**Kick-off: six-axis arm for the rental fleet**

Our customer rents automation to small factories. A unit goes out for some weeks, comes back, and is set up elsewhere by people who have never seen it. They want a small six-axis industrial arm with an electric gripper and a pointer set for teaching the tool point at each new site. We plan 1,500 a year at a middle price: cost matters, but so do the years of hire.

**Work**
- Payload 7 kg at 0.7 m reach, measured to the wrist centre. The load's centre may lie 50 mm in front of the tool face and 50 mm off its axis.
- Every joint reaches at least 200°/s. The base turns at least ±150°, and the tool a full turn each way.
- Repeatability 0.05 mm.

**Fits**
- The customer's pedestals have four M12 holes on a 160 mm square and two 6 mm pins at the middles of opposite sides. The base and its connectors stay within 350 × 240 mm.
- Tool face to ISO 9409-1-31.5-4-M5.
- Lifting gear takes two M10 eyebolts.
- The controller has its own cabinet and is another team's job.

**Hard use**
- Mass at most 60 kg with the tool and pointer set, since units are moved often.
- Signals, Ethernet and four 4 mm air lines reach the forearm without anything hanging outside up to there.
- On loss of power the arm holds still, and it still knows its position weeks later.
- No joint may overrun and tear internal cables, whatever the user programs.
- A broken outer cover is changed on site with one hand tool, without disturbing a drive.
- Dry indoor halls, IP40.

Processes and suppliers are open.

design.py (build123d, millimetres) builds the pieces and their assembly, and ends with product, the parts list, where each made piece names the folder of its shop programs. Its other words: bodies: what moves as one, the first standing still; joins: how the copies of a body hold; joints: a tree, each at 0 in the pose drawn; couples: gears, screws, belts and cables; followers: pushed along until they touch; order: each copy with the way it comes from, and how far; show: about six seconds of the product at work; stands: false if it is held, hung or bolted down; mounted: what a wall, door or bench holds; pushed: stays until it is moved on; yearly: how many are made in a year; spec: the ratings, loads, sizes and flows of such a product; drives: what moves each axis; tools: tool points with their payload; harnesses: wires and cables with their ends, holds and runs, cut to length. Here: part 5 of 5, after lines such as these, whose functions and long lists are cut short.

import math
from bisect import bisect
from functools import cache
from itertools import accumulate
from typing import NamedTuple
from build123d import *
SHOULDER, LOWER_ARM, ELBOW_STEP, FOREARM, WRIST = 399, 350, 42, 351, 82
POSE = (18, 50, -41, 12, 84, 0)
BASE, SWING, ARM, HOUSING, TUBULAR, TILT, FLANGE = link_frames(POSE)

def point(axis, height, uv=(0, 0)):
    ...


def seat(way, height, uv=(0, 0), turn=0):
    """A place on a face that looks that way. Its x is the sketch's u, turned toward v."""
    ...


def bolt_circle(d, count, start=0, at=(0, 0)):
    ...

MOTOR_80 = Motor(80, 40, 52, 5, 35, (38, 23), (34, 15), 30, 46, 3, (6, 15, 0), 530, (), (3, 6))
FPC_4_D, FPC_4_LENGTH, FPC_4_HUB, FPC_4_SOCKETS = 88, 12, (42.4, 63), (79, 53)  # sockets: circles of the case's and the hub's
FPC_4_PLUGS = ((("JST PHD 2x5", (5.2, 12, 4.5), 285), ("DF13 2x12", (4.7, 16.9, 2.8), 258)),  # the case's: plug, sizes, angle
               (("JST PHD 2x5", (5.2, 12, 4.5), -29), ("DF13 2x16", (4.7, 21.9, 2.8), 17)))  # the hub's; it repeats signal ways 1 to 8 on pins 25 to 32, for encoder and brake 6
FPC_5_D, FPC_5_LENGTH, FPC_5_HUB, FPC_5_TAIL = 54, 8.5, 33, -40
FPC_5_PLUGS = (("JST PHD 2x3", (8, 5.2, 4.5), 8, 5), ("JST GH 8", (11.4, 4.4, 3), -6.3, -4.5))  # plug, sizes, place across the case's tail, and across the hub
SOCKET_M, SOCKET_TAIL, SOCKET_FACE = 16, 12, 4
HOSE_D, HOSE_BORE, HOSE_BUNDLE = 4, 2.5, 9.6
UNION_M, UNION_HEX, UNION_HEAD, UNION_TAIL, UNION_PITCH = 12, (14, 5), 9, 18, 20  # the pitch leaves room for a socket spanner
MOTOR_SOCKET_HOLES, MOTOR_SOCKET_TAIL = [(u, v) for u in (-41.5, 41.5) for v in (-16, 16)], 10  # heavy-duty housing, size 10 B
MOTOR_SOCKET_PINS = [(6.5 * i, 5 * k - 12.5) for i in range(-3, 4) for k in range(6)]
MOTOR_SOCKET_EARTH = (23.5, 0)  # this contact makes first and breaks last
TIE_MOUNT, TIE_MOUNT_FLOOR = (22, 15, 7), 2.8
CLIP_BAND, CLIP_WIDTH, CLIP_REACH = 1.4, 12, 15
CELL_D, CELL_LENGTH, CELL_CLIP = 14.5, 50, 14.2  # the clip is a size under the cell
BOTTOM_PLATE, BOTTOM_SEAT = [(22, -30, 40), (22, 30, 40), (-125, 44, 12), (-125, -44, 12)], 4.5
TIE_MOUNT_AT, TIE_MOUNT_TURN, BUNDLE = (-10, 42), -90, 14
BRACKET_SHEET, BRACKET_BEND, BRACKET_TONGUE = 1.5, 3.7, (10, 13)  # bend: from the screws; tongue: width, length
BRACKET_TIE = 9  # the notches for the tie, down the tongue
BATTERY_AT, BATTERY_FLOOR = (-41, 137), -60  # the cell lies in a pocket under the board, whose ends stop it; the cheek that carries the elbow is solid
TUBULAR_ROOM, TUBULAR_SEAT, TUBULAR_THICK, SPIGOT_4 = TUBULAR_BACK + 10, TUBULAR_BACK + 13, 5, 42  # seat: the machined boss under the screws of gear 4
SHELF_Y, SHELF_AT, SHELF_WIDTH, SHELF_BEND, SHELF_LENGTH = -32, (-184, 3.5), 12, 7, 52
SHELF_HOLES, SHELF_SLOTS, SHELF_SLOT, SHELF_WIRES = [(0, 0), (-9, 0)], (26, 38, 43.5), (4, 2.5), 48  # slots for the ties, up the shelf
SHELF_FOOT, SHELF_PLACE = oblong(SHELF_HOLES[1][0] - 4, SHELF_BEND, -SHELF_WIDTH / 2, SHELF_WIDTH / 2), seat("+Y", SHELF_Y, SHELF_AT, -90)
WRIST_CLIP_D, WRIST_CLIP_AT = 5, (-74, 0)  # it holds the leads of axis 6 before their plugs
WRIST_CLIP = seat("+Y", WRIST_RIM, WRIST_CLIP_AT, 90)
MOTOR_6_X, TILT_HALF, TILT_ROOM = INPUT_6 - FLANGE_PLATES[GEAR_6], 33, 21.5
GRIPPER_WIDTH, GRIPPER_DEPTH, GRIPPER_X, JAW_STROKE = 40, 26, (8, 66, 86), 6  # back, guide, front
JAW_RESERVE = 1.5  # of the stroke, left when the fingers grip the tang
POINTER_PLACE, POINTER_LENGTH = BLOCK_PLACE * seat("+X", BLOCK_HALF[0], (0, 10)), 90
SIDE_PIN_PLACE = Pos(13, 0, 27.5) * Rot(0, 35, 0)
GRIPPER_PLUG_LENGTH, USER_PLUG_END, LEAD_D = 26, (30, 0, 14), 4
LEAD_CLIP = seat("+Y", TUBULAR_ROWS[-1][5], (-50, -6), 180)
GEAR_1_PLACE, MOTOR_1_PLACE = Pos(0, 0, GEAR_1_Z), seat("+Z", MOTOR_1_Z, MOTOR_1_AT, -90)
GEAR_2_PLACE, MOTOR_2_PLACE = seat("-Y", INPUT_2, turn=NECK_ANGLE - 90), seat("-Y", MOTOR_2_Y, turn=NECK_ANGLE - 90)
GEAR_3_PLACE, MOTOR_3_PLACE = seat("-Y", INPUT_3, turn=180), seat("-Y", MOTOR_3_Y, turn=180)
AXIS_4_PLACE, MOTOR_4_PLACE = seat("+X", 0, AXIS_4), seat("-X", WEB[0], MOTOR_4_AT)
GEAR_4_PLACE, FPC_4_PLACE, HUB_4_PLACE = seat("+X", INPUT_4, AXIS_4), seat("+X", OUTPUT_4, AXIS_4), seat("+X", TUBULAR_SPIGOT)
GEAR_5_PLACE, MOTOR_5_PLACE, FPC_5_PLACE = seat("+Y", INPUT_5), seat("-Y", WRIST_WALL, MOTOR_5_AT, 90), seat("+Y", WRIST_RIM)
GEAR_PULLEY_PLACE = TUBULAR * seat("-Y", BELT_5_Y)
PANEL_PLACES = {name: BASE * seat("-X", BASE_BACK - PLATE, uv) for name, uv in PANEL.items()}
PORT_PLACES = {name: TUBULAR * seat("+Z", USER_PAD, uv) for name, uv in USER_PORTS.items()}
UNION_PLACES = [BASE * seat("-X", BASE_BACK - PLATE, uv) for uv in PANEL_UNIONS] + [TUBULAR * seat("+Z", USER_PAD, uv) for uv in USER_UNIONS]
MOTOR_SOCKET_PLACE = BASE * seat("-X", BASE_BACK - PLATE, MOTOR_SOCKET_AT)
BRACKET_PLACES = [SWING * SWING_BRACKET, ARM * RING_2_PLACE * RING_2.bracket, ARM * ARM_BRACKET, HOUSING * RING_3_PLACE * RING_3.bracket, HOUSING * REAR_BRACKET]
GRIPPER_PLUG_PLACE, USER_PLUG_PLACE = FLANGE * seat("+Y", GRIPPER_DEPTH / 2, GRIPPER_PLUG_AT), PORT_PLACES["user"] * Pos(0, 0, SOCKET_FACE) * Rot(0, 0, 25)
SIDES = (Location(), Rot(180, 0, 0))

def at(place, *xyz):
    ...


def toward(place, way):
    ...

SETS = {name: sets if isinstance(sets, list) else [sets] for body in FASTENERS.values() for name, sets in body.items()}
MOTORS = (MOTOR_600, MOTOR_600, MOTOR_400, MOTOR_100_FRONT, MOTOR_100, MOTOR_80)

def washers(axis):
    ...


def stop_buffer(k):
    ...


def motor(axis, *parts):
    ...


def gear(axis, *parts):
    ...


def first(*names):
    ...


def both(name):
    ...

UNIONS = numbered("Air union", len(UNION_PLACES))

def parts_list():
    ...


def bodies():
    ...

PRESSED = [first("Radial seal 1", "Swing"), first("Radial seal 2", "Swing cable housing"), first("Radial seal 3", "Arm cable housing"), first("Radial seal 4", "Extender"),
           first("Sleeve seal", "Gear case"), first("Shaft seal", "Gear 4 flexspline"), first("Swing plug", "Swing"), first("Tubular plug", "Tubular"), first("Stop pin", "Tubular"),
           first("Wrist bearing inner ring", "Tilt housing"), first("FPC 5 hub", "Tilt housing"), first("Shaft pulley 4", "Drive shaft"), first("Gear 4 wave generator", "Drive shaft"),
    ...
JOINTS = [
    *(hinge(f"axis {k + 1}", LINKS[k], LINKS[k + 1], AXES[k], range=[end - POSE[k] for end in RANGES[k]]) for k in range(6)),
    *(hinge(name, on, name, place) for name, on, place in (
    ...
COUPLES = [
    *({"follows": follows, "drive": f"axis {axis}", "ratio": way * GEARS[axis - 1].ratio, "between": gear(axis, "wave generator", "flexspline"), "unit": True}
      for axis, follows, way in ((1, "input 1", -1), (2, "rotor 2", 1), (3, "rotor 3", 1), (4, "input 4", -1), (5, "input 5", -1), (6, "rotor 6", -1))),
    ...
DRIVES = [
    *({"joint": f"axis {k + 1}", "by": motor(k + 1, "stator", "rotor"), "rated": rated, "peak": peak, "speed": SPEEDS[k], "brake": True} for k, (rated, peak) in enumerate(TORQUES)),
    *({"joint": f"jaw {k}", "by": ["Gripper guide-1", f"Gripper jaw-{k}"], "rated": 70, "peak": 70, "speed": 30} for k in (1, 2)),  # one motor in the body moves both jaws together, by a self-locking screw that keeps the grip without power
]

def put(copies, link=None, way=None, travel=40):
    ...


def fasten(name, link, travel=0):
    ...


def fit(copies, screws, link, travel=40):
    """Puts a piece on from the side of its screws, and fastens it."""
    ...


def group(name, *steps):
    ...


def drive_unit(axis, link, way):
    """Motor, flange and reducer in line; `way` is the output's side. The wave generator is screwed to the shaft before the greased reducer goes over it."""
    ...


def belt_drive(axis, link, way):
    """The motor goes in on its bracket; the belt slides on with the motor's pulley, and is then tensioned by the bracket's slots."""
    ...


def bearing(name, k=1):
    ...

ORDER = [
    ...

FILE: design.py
    group("swing side", put("Swing cable housing"), put("Radial seal 2", SWING, "-Y")), *fit("@swing side", "Swing housing screw", SWING, 90),
    drive_unit(3, HOUSING, "-Y"),
    group("gear 4", put(gear(4, "housing", "flexspline")), put(["Shaft seal", "O-ring 4"], HOUSING, "-X")),
    group("elbow", put("Elbow housing"), put("Shaft guard", HOUSING, "-X", 140), put("Input seal", HOUSING, "+X", 60),
          group("drive shaft", put("Drive shaft"), put(bearing("Shaft"), HOUSING, "+X"), put("Shaft circlip", HOUSING, "+X"), put(gear(4, "wave generator"), HOUSING, "+X")),
          put("@drive shaft", HOUSING, "+X", 170), put("Wave washer", HOUSING, "-X"), put(bearing("Shaft", 2), HOUSING, "-X"), put("Shaft circlip-2", HOUSING, "-X"),
          put("Shaft pulley 4", HOUSING, "-X"), *fit("@gear 4", "Gear 4 screw", HOUSING, 50),
          *belt_drive(4, HOUSING, "-X"), *fit("Hose guide", "Hose guide screw", HOUSING), *fit("Cable bracket-5", "Rear bracket screw", HOUSING),
          *fit("@drive 3", "Gear 3 screw", HOUSING, 140), *fit("Sealing ring 3", "Ring 3 screw", HOUSING), *fit("Cable bracket-4", "Ring 3 bracket screw", HOUSING)),
    put("@elbow", ARM, "+Y", 140), *fasten("Output 3 screw", ARM),
    group("arm side", put("Arm cable housing"), put(["Radial seal 3", "Calibration pin"], ARM, "-Y"), put("Sliding film", ARM, "+Y")), *fit("@arm side", "Arm housing screw", ARM, 60),
    *fasten("Swing earth screw", SWING), *fasten("Arm earth screw", ARM), *fasten("Elbow earth screw", HOUSING), {"put": ["Swing plug-1"], "path": [toward(SWING, move) for move in ((0, 0, 22), (-130, 0, 0))]},
    group("extender", put("Extender"), put("Radial seal 4", HOUSING, "+X"), *fit(first("FPC 4 case", "FPC 4 film", "FPC 4 hub"), "FPC 4 screw", HOUSING)),
    put("@extender", HOUSING, "+X"), *fasten("Extender screw", HOUSING), put("Stop sleeve", HOUSING, "-Y"), put("Stop slider", HOUSING, "+X"),
    group("tubular", put("Tubular"), *fasten("Output 4 pin", TUBULAR), *fasten("Tubular housing pin", TUBULAR), put("Stop pin", TUBULAR, "-Y"), put("Hose tube", TUBULAR, "-X")),
    put("@tubular", TUBULAR, "+X", 330), *fit(washers(4), "Output 4 screw", TUBULAR, 330),
    put("Tubular plug", TUBULAR, "+X", 130), *(put(union, TUBULAR, "+Z") for union in UNIONS[4::2] + UNIONS[5::2]),
    *fit("Forearm bracket", "Forearm bracket screw", TUBULAR, 100), put(["Ethernet socket-2", "User socket-2"], TUBULAR, "+Z"),
    *fit(gear(5), "Gear 5 screw", TUBULAR), group("tilt", put("Tilt housing"), put(bearing("Wrist"), TUBULAR, "+Y"), *fasten("Output 5 pin", TILT)), *fit("@tilt", "Output 5 screw", TILT, 90),
    drive_unit(6, TILT, "+X"), *fit("@drive 6", "Gear 6 screw", TILT, 100),
    group("flange", put("Tool flange"), *fasten("Output 6 pin", FLANGE), *fasten("Adapter pin", FLANGE)), *fit("@flange", "Output 6 screw", FLANGE),
    *fit("Tubular cable housing", "Tubular housing screw", TUBULAR),
    *fit(first("FPC 5 case", "FPC 5 film", "FPC 5 hub"), "FPC 5 screw", TUBULAR), *fasten("Tubular earth screw", TUBULAR),
    put("Gear pulley 5", TUBULAR, "-Y"), put("Pulley set screw-3", GEAR_PULLEY_PLACE, "+X", 15), *belt_drive(5, TUBULAR, "-Y"), *fit("Wrist clip", "Wrist clip screw", TUBULAR),
    group("connector plate", put("Connector plate"), *fit("Motor socket", "Motor socket screw", BASE), *fasten("Earth screw", BASE),
          put(first("Signal socket", "User socket", "Ethernet socket", "Brake release button") + UNIONS[:4], BASE, "-X")), *fit("@connector plate", "Connector plate screw", BASE),
    group("bottom plate", put("Bottom plate"), *fit("Tie mount", "Tie mount screw", BASE)), *fit("@bottom plate", "Bottom plate screw", BASE),
    *fit("Measuring board", "Board screw", ARM), group("battery", put("Battery clip"), put("Battery", ARM, "+X", 60)), *fit("@battery", "Battery clip screw", ARM),
    *fit("Base front cover", "Front cover screw", BASE), *fit("Swing cable cover", "Swing cover screw", SWING, 90), *fit("Swing gear cover", "Gear cover screw", SWING),
    group("arm cover", put("Arm cable cover"), put("Sliding film-2", ARM, "-Y")), *fit("@arm cover", "Arm cover screw", ARM, 60), *fit("Board cover", "Board cover screw", ARM),
    {"put": ["Elbow cover-1"], "path": [toward(HOUSING, move) for move in ((-12, 0, 0), (-20, 0, 170))]}, *fasten("Elbow cover screw", HOUSING), *fit("Tilt cover", "Tilt cover screw", TILT),
    put("Wrist cover gasket", TUBULAR, "+Y"), *fit("Wrist cable cover", "Wrist cover screw", TUBULAR), put("Belt cover gasket", TUBULAR, "-Y"), *fit("Belt cover", "Belt cover screw", TUBULAR),
    *fit("Tool adapter", "Adapter screw", FLANGE), put(["Gripper body", "Gripper guide", "Gripper jaw-1", "Gripper jaw-2"], FLANGE, "+X"), *fasten("Gripper screw", FLANGE),
    put("Side pin", FLANGE * SIDE_PIN_PLACE, "+Z"),
    put(both("Finger"), FLANGE, "+X", 20), *fasten("Finger screw", FLANGE),
    group("pointer", put("Pointer block"), *fasten("Tang pin", FLANGE), put("Pointer", FLANGE * POINTER_PLACE, "+Z")),
    put("@pointer", FLANGE, "+X", 15) | {"aside": {copy: toward(FLANGE * side, (0, 0, JAW_STROKE - JAW_RESERVE)) for k, side in enumerate(SIDES, 1) for copy in bodies()[f"jaw {k}"]}},
    put("Lead clip", TUBULAR, "+Y"), put("User plug", TUBULAR, "+Z"), put("Gripper plug", FLANGE, "+Y"),
    group("spike", put("Spike foot"), put("Spike", BASE, "+Z")), put("@spike", BASE, "+X", 100),
]

# ---------------------------------------------------------------- wiring
#
# The controller stands in a cabinet of its own. Its two-channel stop circuit cuts the drives and the brake supply, so the brakes close.
#   3 x 200 V from six drives, by the motor socket: motors 1 and 2 4 A, motor 3 2.6 A, motors 4 and 5 0.9 A, motor 6 0.8 A (three times that for seconds).
#   24 V brake output, by the motor socket: 0.3 A a brake. The guarded release button joins the brake line to a 24 V output that is live only while the key switch stands at manual.
#   24 V, 0.17 A, by the signal socket and a 0.25 A fuse: the measuring board, whose 5 V, 0.6 A feed the six encoders. Its 3.6 V battery keeps their turn counts.
#   24 V, 0.6 A, by the user sockets, fused at 1 A in the controller: the gripper, with its open and close inputs.
# One bonding conductor runs from the motor socket's leading earth contact to a screw on base, swing, lower arm, elbow and tubular, in lugs sized for two wires,
# and on to the frame of motor 6, which is bolted to the tilt housing. Motors 1 to 5 have their drives' earths as well. The floor cable's plug joins the brake lines.
# Phases share their plugs with earth only. Link, encoders and Ethernet run in screened twisted pairs, and each screen has a pin.
# Through axis 1 the wires, cables and hoses lie loose and greased, so that each twists by itself; a free coil in the swing shares the turn, which leaves 260 degrees a metre.
# Motors 5 and 6, the user lines and Ethernet cross axis 4 in a flexible circuit, and motor 6 crosses axis 5 in another. The hoses pass through the drive shaft,
# with a loop under the elbow cover that shares the turn.

MOTOR_PLACES = (BASE * MOTOR_1_PLACE, ARM * MOTOR_2_PLACE, HOUSING * MOTOR_3_PLACE, HOUSING * MOTOR_4_PLACE, TUBULAR * MOTOR_5_PLACE)
MOTOR_WIRES = {600: (22, 4), 400: (22, 2.6), 100: (26, 0.9), 80: (26, 0.8)}  # watts: AWG, amps
ENCODER_COLOURS, BRAKE_AMPS, DATA_CABLE_D = ("red", "black", "blue", "violet", "orange"), 0.3, 3
USER_NETS = ["TOOL_24V", "TOOL_OPEN", "TOOL_0V", "TOOL_CLOSE", *(f"USER{k}" for k in range(5, 11))]
ETHERNET_NETS = ["ETH_TX+", "ETH_RX+", "ETH_TX-", "ETH_RX-", "ETH_SCREEN"]
LINK_NETS = ["+24V", "GND", "LINK_A", "LINK_B", "SCREEN"]


def encoder_nets(axis):
    bus = 1 if axis < 4 else 2
    return ["+5V", "GND", f"BUS{bus}_A", f"BUS{bus}_B", "VBACKUP", "SCREEN"]


def end(copy, by, place, spot, out, row="+Y", **more):
    return {"on": copy, "by": by, "at": at(place, *spot), "out": toward(place, out), "row": toward(place, row), **more}


def hold(place, spot, along, **how):
    return {**how, "at": at(place, *spot), "along": toward(place, along)}


def led(link, *spots):
    return [at(link, *spot) for spot in spots]


def earth_lug(name, link, out):
    screws, = SETS[name]
    return end(name + "-1", "ring M4", link, point(screws.way, screws.face, screws.spots[0]), out, screws.way)


def motor_plugs(axis):
    closed, mouths = MOTORS[axis - 1].terminals
    return {f"{name}{axis}": end(*motor(axis, "stator"), by, MOTOR_PLACES[axis - 1], mouth, "+Z" if mouths > closed else "-Z", keyed=f"label, axis {axis}")
            for name, (by, mouth, _) in zip(("power", "encoder"), MOTORS[axis - 1].sockets)}


def socket_tail(copy, place, count):
    if "socket" in copy:
        return end(copy, "JST GH 5" if count == 4 else "DF13 2x5", place, (0, 0, -SOCKET_TAIL), "-Z", keyed="colour")
    pins = {str(k): at(place, *uv, -SOCKET_TAIL) for k, uv in enumerate(bolt_circle(7, count, 45), 1)}
    return end(copy, "lead", place, (0, 0, -SOCKET_TAIL), "-Z", pins=pins)


def tie(k, bundle):
    return hold(BRACKET_PLACES[k - 1], (BRACKET_BEND + 2 * BRACKET_SHEET + bundle / 2, 0, -BRACKET_TIE), "+Z", tie=f"Cable bracket-{k}")


def shelf_tie(height, bundle, **more):
    return hold(TUBULAR * SHELF_PLACE, (SHELF_BEND + BRACKET_SHEET - bundle / 2, 0, height), "+Y", tie="Forearm bracket-1", **more)


def hose_end(k, **more):
    return end(UNIONS[k], "fitting", UNION_PLACES[k], (0, 0, -UNION_TAIL), "-Z", **more)


def fpc_4_plugs(hub, **more):
    place, copy = (TUBULAR * HUB_4_PLACE, "FPC 4 hub-1") if hub else (HOUSING * FPC_4_PLACE, "FPC 4 case-1")
    return {name: end(copy, by, place * Rot(0, 0, angle), (FPC_4_SOCKETS[hub] / 2, 0, hub * (FPC_4_LENGTH + 2)), "+Z" if hub else "-Z", **more)
            for name, (by, _, angle) in zip(("fpc_power", "fpc_signal"), FPC_4_PLUGS[hub])}


def fpc_5_plugs(hub):
    return {name: end("FPC 5 hub-1", by, TILT * FPC_5_PLACE, (0, on_hub, 1), "-Z", "+X") if hub else end("FPC 5 case-1", by, TUBULAR * FPC_5_PLACE, (FPC_5_TAIL, on_case, FPC_5_LENGTH / 2), "-X")
            for name, (by, _, on_case, on_hub) in zip(("power6", "encoder6"), FPC_5_PLUGS)}


def wires(nets, start, first_pin, finish, last_first_pin, awg, colours, amps):
    return [[net, f"{start}.{first_pin + k}", f"{finish}.{last_first_pin + k}", f"AWG{awg} PTFE flex {colours[k % len(colours)]}", amps] for k, net in enumerate(nets)]


def phases(axis, *ends):
    awg, amps = MOTOR_WIRES[MOTORS[axis - 1].watts]
    return wires([f"{phase}{axis}" for phase in "UVW"], *ends, awg, ("black", "brown", "grey"), amps)


def earth(start, finish, awg):
    return ["PE", start, finish, f"AWG{awg} PTFE flex green-yellow"]


def power(axis, start, pin, finish):
    return phases(axis, start, pin, finish, 1) + [earth(f"{start}.{pin + 3}", f"{finish}.4", MOTOR_WIRES[MOTORS[axis - 1].watts][0])]


def brake(start, pin, finish, motors=1):
    return wires(["BRAKE+", "BRAKE-"], start, pin, finish, 7, 26, ("yellow", "white"), motors * BRAKE_AMPS)


def screened(nets, start, first_pin, finish, last_first_pin, colours, amps):
    """The last net is the screen's drain wire."""
    return {"kind": f"{len(nets)}x0.08 screened twisted pair robot cable", "d": DATA_CABLE_D, "from": start, "to": finish,
            "cores": [[net, str(first_pin + k), str(last_first_pin + k), colour, amps] for k, (net, colour) in enumerate(zip(nets, (*colours[:len(nets) - 1], "grey")))]}


def encoder(axis, start, pin, finish, motors=1):
    return screened(encoder_nets(axis), start, pin, finish, 1, ENCODER_COLOURS, motors * 0.1)


USER_LINES = wires(USER_NETS, "user", 1, "fpc_signal", 9, 28, ("brown", "white", "blue", "black", "pink"), 0.6)
ETHERNET = screened(ETHERNET_NETS, "net", 1, "fpc_signal", 20, ("yellow", "white", "orange", "blue"), 0.02)


def sleeved(*via):
    return {"via": list(via), "cover": "braid"}


def twisted(*via):
    return {"via": list(via), "cover": "twisted"}


MAIN_HARNESS = {
    "name": "Main", "after": "Arm housing screw-4",
    "ends": {
        "drives": end("Motor socket-1", "lead", MOTOR_SOCKET_PLACE, (0, 0, -MOTOR_SOCKET_TAIL), "-Z",
                      pins={str(k): at(MOTOR_SOCKET_PLACE, *uv, -MOTOR_SOCKET_TAIL) for k, uv in [*enumerate(MOTOR_SOCKET_PINS, 1), ("PE", MOTOR_SOCKET_EARTH)]}),
        "earth": earth_lug("Earth screw", BASE, "-Y"),
        "swing_earth": earth_lug("Swing earth screw", SWING, "+Z"),
        "arm_earth": earth_lug("Arm earth screw", ARM, "-Z"),
        "elbow_earth": earth_lug("Elbow earth screw", HOUSING, (0, -0.6, 0.8)),
        "button": socket_tail("Brake release button-1", PANEL_PLACES["button"], 2),
        "link": socket_tail("Signal socket-1", PANEL_PLACES["link"], 4),
        "user": socket_tail("User socket-1", PANEL_PLACES["user"], 10),
        "net": socket_tail("Ethernet socket-1", PANEL_PLACES["net"], 4),
        **{f"air_in{k + 1}": hose_end(k) for k in range(4)}, **{f"air_out{k + 1}": hose_end(k + 4, after=UNIONS[k + 4]) for k in range(4)},
        **{f"board{k}": {"board": "Measuring board-1", "ref": f"J{k}"} for k in (1, 2, 3)},
        **motor_plugs(1), **motor_plugs(2), **motor_plugs(3), **motor_plugs(4), **fpc_4_plugs(False),
    },
    "holds": {
        "panel": hold(BASE, (-122, 34, 56), (-0.6, -0.6, 0.5)),
        "floor": hold(BASE * seat("+Z", BOTTOM_SEAT, TIE_MOUNT_AT, TIE_MOUNT_TURN), (0, 0, TIE_MOUNT[2] + BUNDLE / 2), "+Y", tie="Tie mount-1", after="Bottom plate screw-4"),  # closed through the front window
        "swing": tie(1, BUNDLE), "shoulder": tie(2, BUNDLE), "arm": tie(3, BUNDLE), "elbow": tie(4, BUNDLE), "rear": tie(5, 11),
        "hoses": shelf_tie(-SHELF_Y, HOSE_BUNDLE, after="Forearm bracket screw-2"),
        "neck": hold(ARM, (-33, 8, 85), "+Z"),
        "trunk": hold(ARM, (-30, -4, 125), "+Z"),
    },
    "runs": [
        ["drives", 60, "panel"], ["earth", 62, "panel"], ["button", 65, "panel"], *([f"air_in{k}", length, "panel"] for k, length in enumerate((110, 100, 90, 85), 1)),
        ["link", 100, "panel"], twisted("user", 80, "panel"), ["net", 65, "panel"],
        ["power1", 130, *led(BASE, (-88, -40, 26), (-122, -14, 44)), "panel"],
        ["encoder1", 145, *led(BASE, (-82, -40, 22), (-122, -18, 38)), "panel"],
        sleeved("panel", 130, *led(BASE, (-92, 46, 34), (-52, 44, 21)), "floor"),
        ["floor", 665, *led(BASE, (20, 38, 19), (36, 16, 20), (22, -2, 26), (2, -1, 50), (0, 0, 90), (0, 0, 125), (0, 0, 180)),
         *led(SWING, (0, 0, 240), (12, -1, 266), (42, -14, 270), (48, -48, 266), (20, -72, 262), (-20, -72, 260), (-48, -48, 258), (-44, -14, 258), (-16, 14, 258)), "swing"],
        ["swing_earth", 100, *led(SWING, (27, 34, 270), (22, 20, 268), (8, 20, 260)), "swing"],
        sleeved("swing", 254, *led(SWING, (0, 88, 272), (25, 85, 335), (15, 85, 400)), "shoulder"),
        sleeved("shoulder", 66, *led(ARM, (-27, 24, 48)), "neck"),
        ["power2", 140, *led(ARM, (26, 56, 37), (4, 56, 46), (-6, 40, 46), (-14, 24, 58)), "neck"],
        ["encoder2", 140, *led(ARM, (25, 58, 33), (3, 59, 41), (-8, 42, 41), (-15, 25, 54)), "neck"],
        sleeved("neck", 43, "trunk"),
        *([f"board{k}", length, "trunk"] for k, length in enumerate((75, 75, 120), 1)),
        sleeved("trunk", 68, "arm"),
        ["arm_earth", 110, *led(ARM, (-14, 42, 190), (-18, 14, 176), (-26, 0, 150)), "trunk"],
        sleeved("arm", 280, *led(ARM, (-30, 80, 190), (-40, 88, 260), (-40, 92, 335)), "elbow"),
        ["power3", 100, *led(HOUSING, (-36, 24, 12), (-25, 26, 37), (0, 32, 38)), "elbow"],
        ["encoder3", 120, *led(HOUSING, (-41, 24, 8), (-28, 24, 38), (0, 32, 38)), "elbow"],
        ["fpc_power", 140, *led(HOUSING, (50, 9, 3), (38, 16, 25), (20, 19, 38), (0, 32, 38)), "elbow"],
        ["fpc_signal", 145, *led(HOUSING, (50, -6, 3), (38, 10, 22), (20, 19, 38), (0, 32, 38)), "elbow"],
        ["elbow", 80, *led(HOUSING, (-4, 34, 39), (-22, 27, 40), (-38, 27, 27)), "rear"],
        ["power4", 100, *led(HOUSING, (-76, 31, -30), (-76, 28, 5)), "rear"],
        ["encoder4", 120, *led(HOUSING, (-80, 30, -36), (-80, 28, 2)), "rear"],
        ["elbow_earth", 55, *led(HOUSING, (-76, 26, 6)), "rear"],
        ["rear", 540, *led(HOUSING, (-78, 28, 16), (-88, 28, -10), (-84, 26, -42), (-80, 0, -58), (-78, -26, -42), (-78, -31, -10), (-88, -27, 20), (-90, -10, 38),
                           (-68, 0, ELBOW_STEP), (0, 0, ELBOW_STEP), (70, 0, ELBOW_STEP)),
         *led(TUBULAR, (TUBULAR_SEAT, 0, 0)), "hoses"],
        *(["hoses", length, f"air_out{k}"] for k, length in enumerate((43, 43, 57, 57), 1)),
    ],
    "wires": [
        *(wire for axis in (1, 2, 3, 4) for wire in power(axis, "drives", 6 * axis - 5, f"power{axis}") + brake("drives", 6 * axis - 1, f"encoder{axis}")),
        *power(5, "drives", 25, "fpc_power"), *brake("drives", 29, "fpc_signal", motors=2), *phases(6, "drives", 31, "fpc_power", 5),
        *wires(["RELEASE_24V", "BRAKE+"], "drives", 41, "button", 1, 22, ("red", "yellow"), 6 * BRAKE_AMPS),
        ["PE", "drives.PE", "earth.1", "1.5 mm2 green-yellow"], earth("earth.1", "swing_earth.1", 18), earth("swing_earth.1", "arm_earth.1", 18), earth("arm_earth.1", "elbow_earth.1", 18),
        earth("elbow_earth.1", "fpc_power.9", 22), *USER_LINES,
    ],
    "cables": [
        screened(LINK_NETS, "link", 1, "board1", 1, ENCODER_COLOURS, 0.17), ETHERNET,
        *(encoder(axis, "board2", 6 * axis - 5, f"encoder{axis}") for axis in (1, 2, 3)), encoder(4, "board3", 1, "encoder4"), encoder(5, "board3", 7, "fpc_signal", motors=2),
        *({"kind": f"PU hose {HOSE_D}x{HOSE_BORE}", "d": HOSE_D, "from": f"air_in{k}", "to": f"air_out{k}"} for k in (1, 2, 3, 4)),
    ],
}
FOREARM_HARNESS = {
    "name": "Forearm", "after": "Tubular earth screw-1",
    "ends": {
        "user": socket_tail("User socket-2", PORT_PLACES["user"], 10) | {"after": "User socket-2"},
        "net": socket_tail("Ethernet socket-2", PORT_PLACES["net"], 4) | {"after": "Ethernet socket-2"},
        "earth": earth_lug("Tubular earth screw", TUBULAR, "+X"),
        **motor_plugs(5), **fpc_4_plugs(True, after="Stop slider-1"), **fpc_5_plugs(False),
    },
    "holds": {"fork": shelf_tie(SHELF_WIRES, 7), "wrist": hold(TUBULAR * WRIST_CLIP, (0, 0, WRIST_CLIP_D / 2 + CLIP_BAND), "+Y", by="Wrist clip-1", after="Wrist clip screw-1")},
    "runs": [
        ["fpc_power", 65, "fork"], ["fpc_signal", 65, "fork"], ["earth", 45, "fork"],
        twisted("fpc_signal", 60, *led(TUBULAR, (-222, 24, 9)), "user"), ["fpc_signal", 80, *led(TUBULAR, (-222, 22, 6), (-206, 0, 10)), "net"],
        ["power5", 115, *led(TUBULAR, (-130, 12, 25), (-158, 20, 8)), "fork"],
        ["encoder5", 125, *led(TUBULAR, (-130, 16, 24), (-158, 22, 5)), "fork"],
        sleeved("fork", 125, *led(TUBULAR, (-160, 28, -2), (-138, 44, -1)), "wrist"), ["wrist", 33, "power6"], ["wrist", 32, "encoder6"],
    ],
    "wires": [
        *power(5, "fpc_power", 1, "power5"), *brake("fpc_signal", 7, "encoder5"), *phases(6, "fpc_power", 5, "power6", 1), *brake("fpc_signal", 31, "encoder6"),
        earth("fpc_power.9", "earth.1", 22), earth("earth.1", "power6.4", 22), *USER_LINES,
    ],
    "cables": [ETHERNET, encoder(5, "fpc_signal", 1, "encoder5"), encoder(6, "fpc_signal", 25, "encoder6")],
}
# Motor 6 comes with two leads, on opposite sides of its frame.
WRIST_HARNESSES = [
    {"name": name, "after": "Tubular cable housing-1", "holds": {}, "wires": lines,
     "ends": {"hub": fpc_5_plugs(True)[plug], "motor": end(*motor(6, "stator"), "lead", TILT, (MOTOR_6_X - MOTOR_80.stator + 6, 0, side * MOTOR_80.side / 2), (0, 0, side), pitch=1.2)},
     "runs": [twisted("hub", 85, *led(TILT, (0, 25, side * 12), (2, 20, side * 27), (7, 8, side * 31)), "motor")]}
    for name, plug, side, lines in (("Wrist power", "power6", -1, [*phases(6, "hub", 1, "motor", 1), earth("hub.4", "motor.4", 22)]),
                                    ("Wrist signal", "encoder6", 1, wires(encoder_nets(6)[:5], "hub", 1, "motor", 1, 28, ENCODER_COLOURS, 0.1) + brake("hub", 7, "motor")))]
BATTERY_HARNESS = {
    "name": "Battery", "after": "Battery clip screw-1",
    "ends": {"cell": end("Battery-1", "lead", ARM, (BATTERY_AT[0] + CELL_LENGTH / 2, BATTERY_FLOOR - CLIP_BAND - CELL_CLIP / 2, BATTERY_AT[1]), "+X"),
             "board": {"board": "Measuring board-1", "ref": "J4"}},
    "holds": {},
    "runs": [["cell", 50, *led(ARM, (-7, -72, 139), (-8, -77.5, 150)), "board"]],
    "wires": wires(["BAT", "GND"], "cell", 1, "board", 1, 26, ENCODER_COLOURS, 0.01),
}
GRIPPER_HARNESS = {
    "name": "Gripper lead",
    "ends": {"gripper": end("Gripper body-1", "M8 4", GRIPPER_PLUG_PLACE, (0, 0, GRIPPER_PLUG_LENGTH), "+Z", drawn="Gripper plug-1"),
             "arm": end("User socket-2", "M12 12", USER_PLUG_PLACE, USER_PLUG_END, "+X", drawn="User plug-1")},
    "holds": {"clip": hold(TUBULAR * LEAD_CLIP, (0, 0, 6), "+Y", by="Lead clip-1"), "top": hold(TUBULAR, (-25, 47.5, 41.5), "+X", by="tape", on="Wrist cable cover-1")},
    "runs": [["arm", 160, *led(TUBULAR, (-120, 38, 56)), "top",
              315, *led(TUBULAR, (30, 54, 40), (72, 64, 0), (62, 72, -50), (15, 74, -68), (-36, 68, -44)), "clip",
              740, *led(TUBULAR, (-56, 64, 32), (-45, 66, 80), (-15, 76, 125), (0, 110, 120), (-30, 145, 65), (-55, 150, 13), (-62, 140, -45), (-45, 115, -88), (-15, 72, -100)), "gripper"]],
    "cables": [{"kind": "4x0.25 grey robot cable", "d": LEAD_D, "from": "arm", "to": "gripper",
                "cores": [[net, str(k), str(k), colour, 0.6] for k, (net, colour) in enumerate(zip(USER_NETS, ("brown", "white", "blue", "black")), 1)]}],
}
HARNESSES = [MAIN_HARNESS, FOREARM_HARNESS, *WRIST_HARNESSES, BATTERY_HARNESS, GRIPPER_HARNESS]

ABOVE_SPIKE = (21.2, 46.7, -39.9, 4.1, 81.7, 0)
SHOW_POSES = [(ABOVE_SPIKE, 0.3), ((36.8, 69.2, -68.6, -28.4, 104.1, 45), 0.8), (ABOVE_SPIKE, 0.6), ((6.9, 57.2, -44.1, 33.8, 89.0, -45), 0.8),
              ((18, 10, -10, 0, 70, 0), 0.7), ((-155, 25, 0, 0, 65, 60), 1.4), ((18, 20, -20, 0, 84, 0), 1.2), (POSE, 0.6)]
SHOW = [{"move": {f"axis {k + 1}": angle - POSE[k] for k, angle in enumerate(pose)}, "seconds": seconds} for pose, seconds in SHOW_POSES]

product = {
    "name": "Six-axis industrial robot, 7 kg at 0.7 m, with gripper and calibration pointer",
    "yearly": 1500,
    "pieces": parts_list(),
    "bodies": bodies(),
    "joins": [*(pair + ["press"] for pair in PRESSED), first("Protection sleeve", "Swing") + ["snap"], first("Battery", "Battery clip") + ["clamp"],
              *(stop_buffer(k) + ["glue"] for k in (1, 2, 3)), *([clip, "Drive shaft-1", "snap"] for clip in both("Shaft circlip")),
              first("Lead clip", "Wrist cable cover") + ["glue"], first("Hose tube", "Tubular") + ["glue"],
              first("Sliding film", "Arm cable housing") + ["glue"], ["Sliding film-2", "Arm cable cover-1", "glue"]],  # the films are etched and self-adhesive on one side
    "joints": JOINTS,
    "couples": COUPLES,
    "followers": [{"joint": "slider", "between": first("Stop slider", "Tubular"), "pushed": True}],
    "drives": DRIVES,
    "tools": [{"on": "Tool flange-1", "at": at(FLANGE), "payload_kg": 7}],
    "harnesses": HARNESSES,
    "order": ORDER,
    "show": SHOW,
    "stands": False,
    "mounted": first("Base", "Spike foot"),  # both are bolted to the table
    "spec": {"grams": 53600, "ip": 40, "mates": [["Tool flange-1", "PCD 31.5"]]},  # 52 kg, with 0.7 kg of tool and 0.9 kg of spike
}
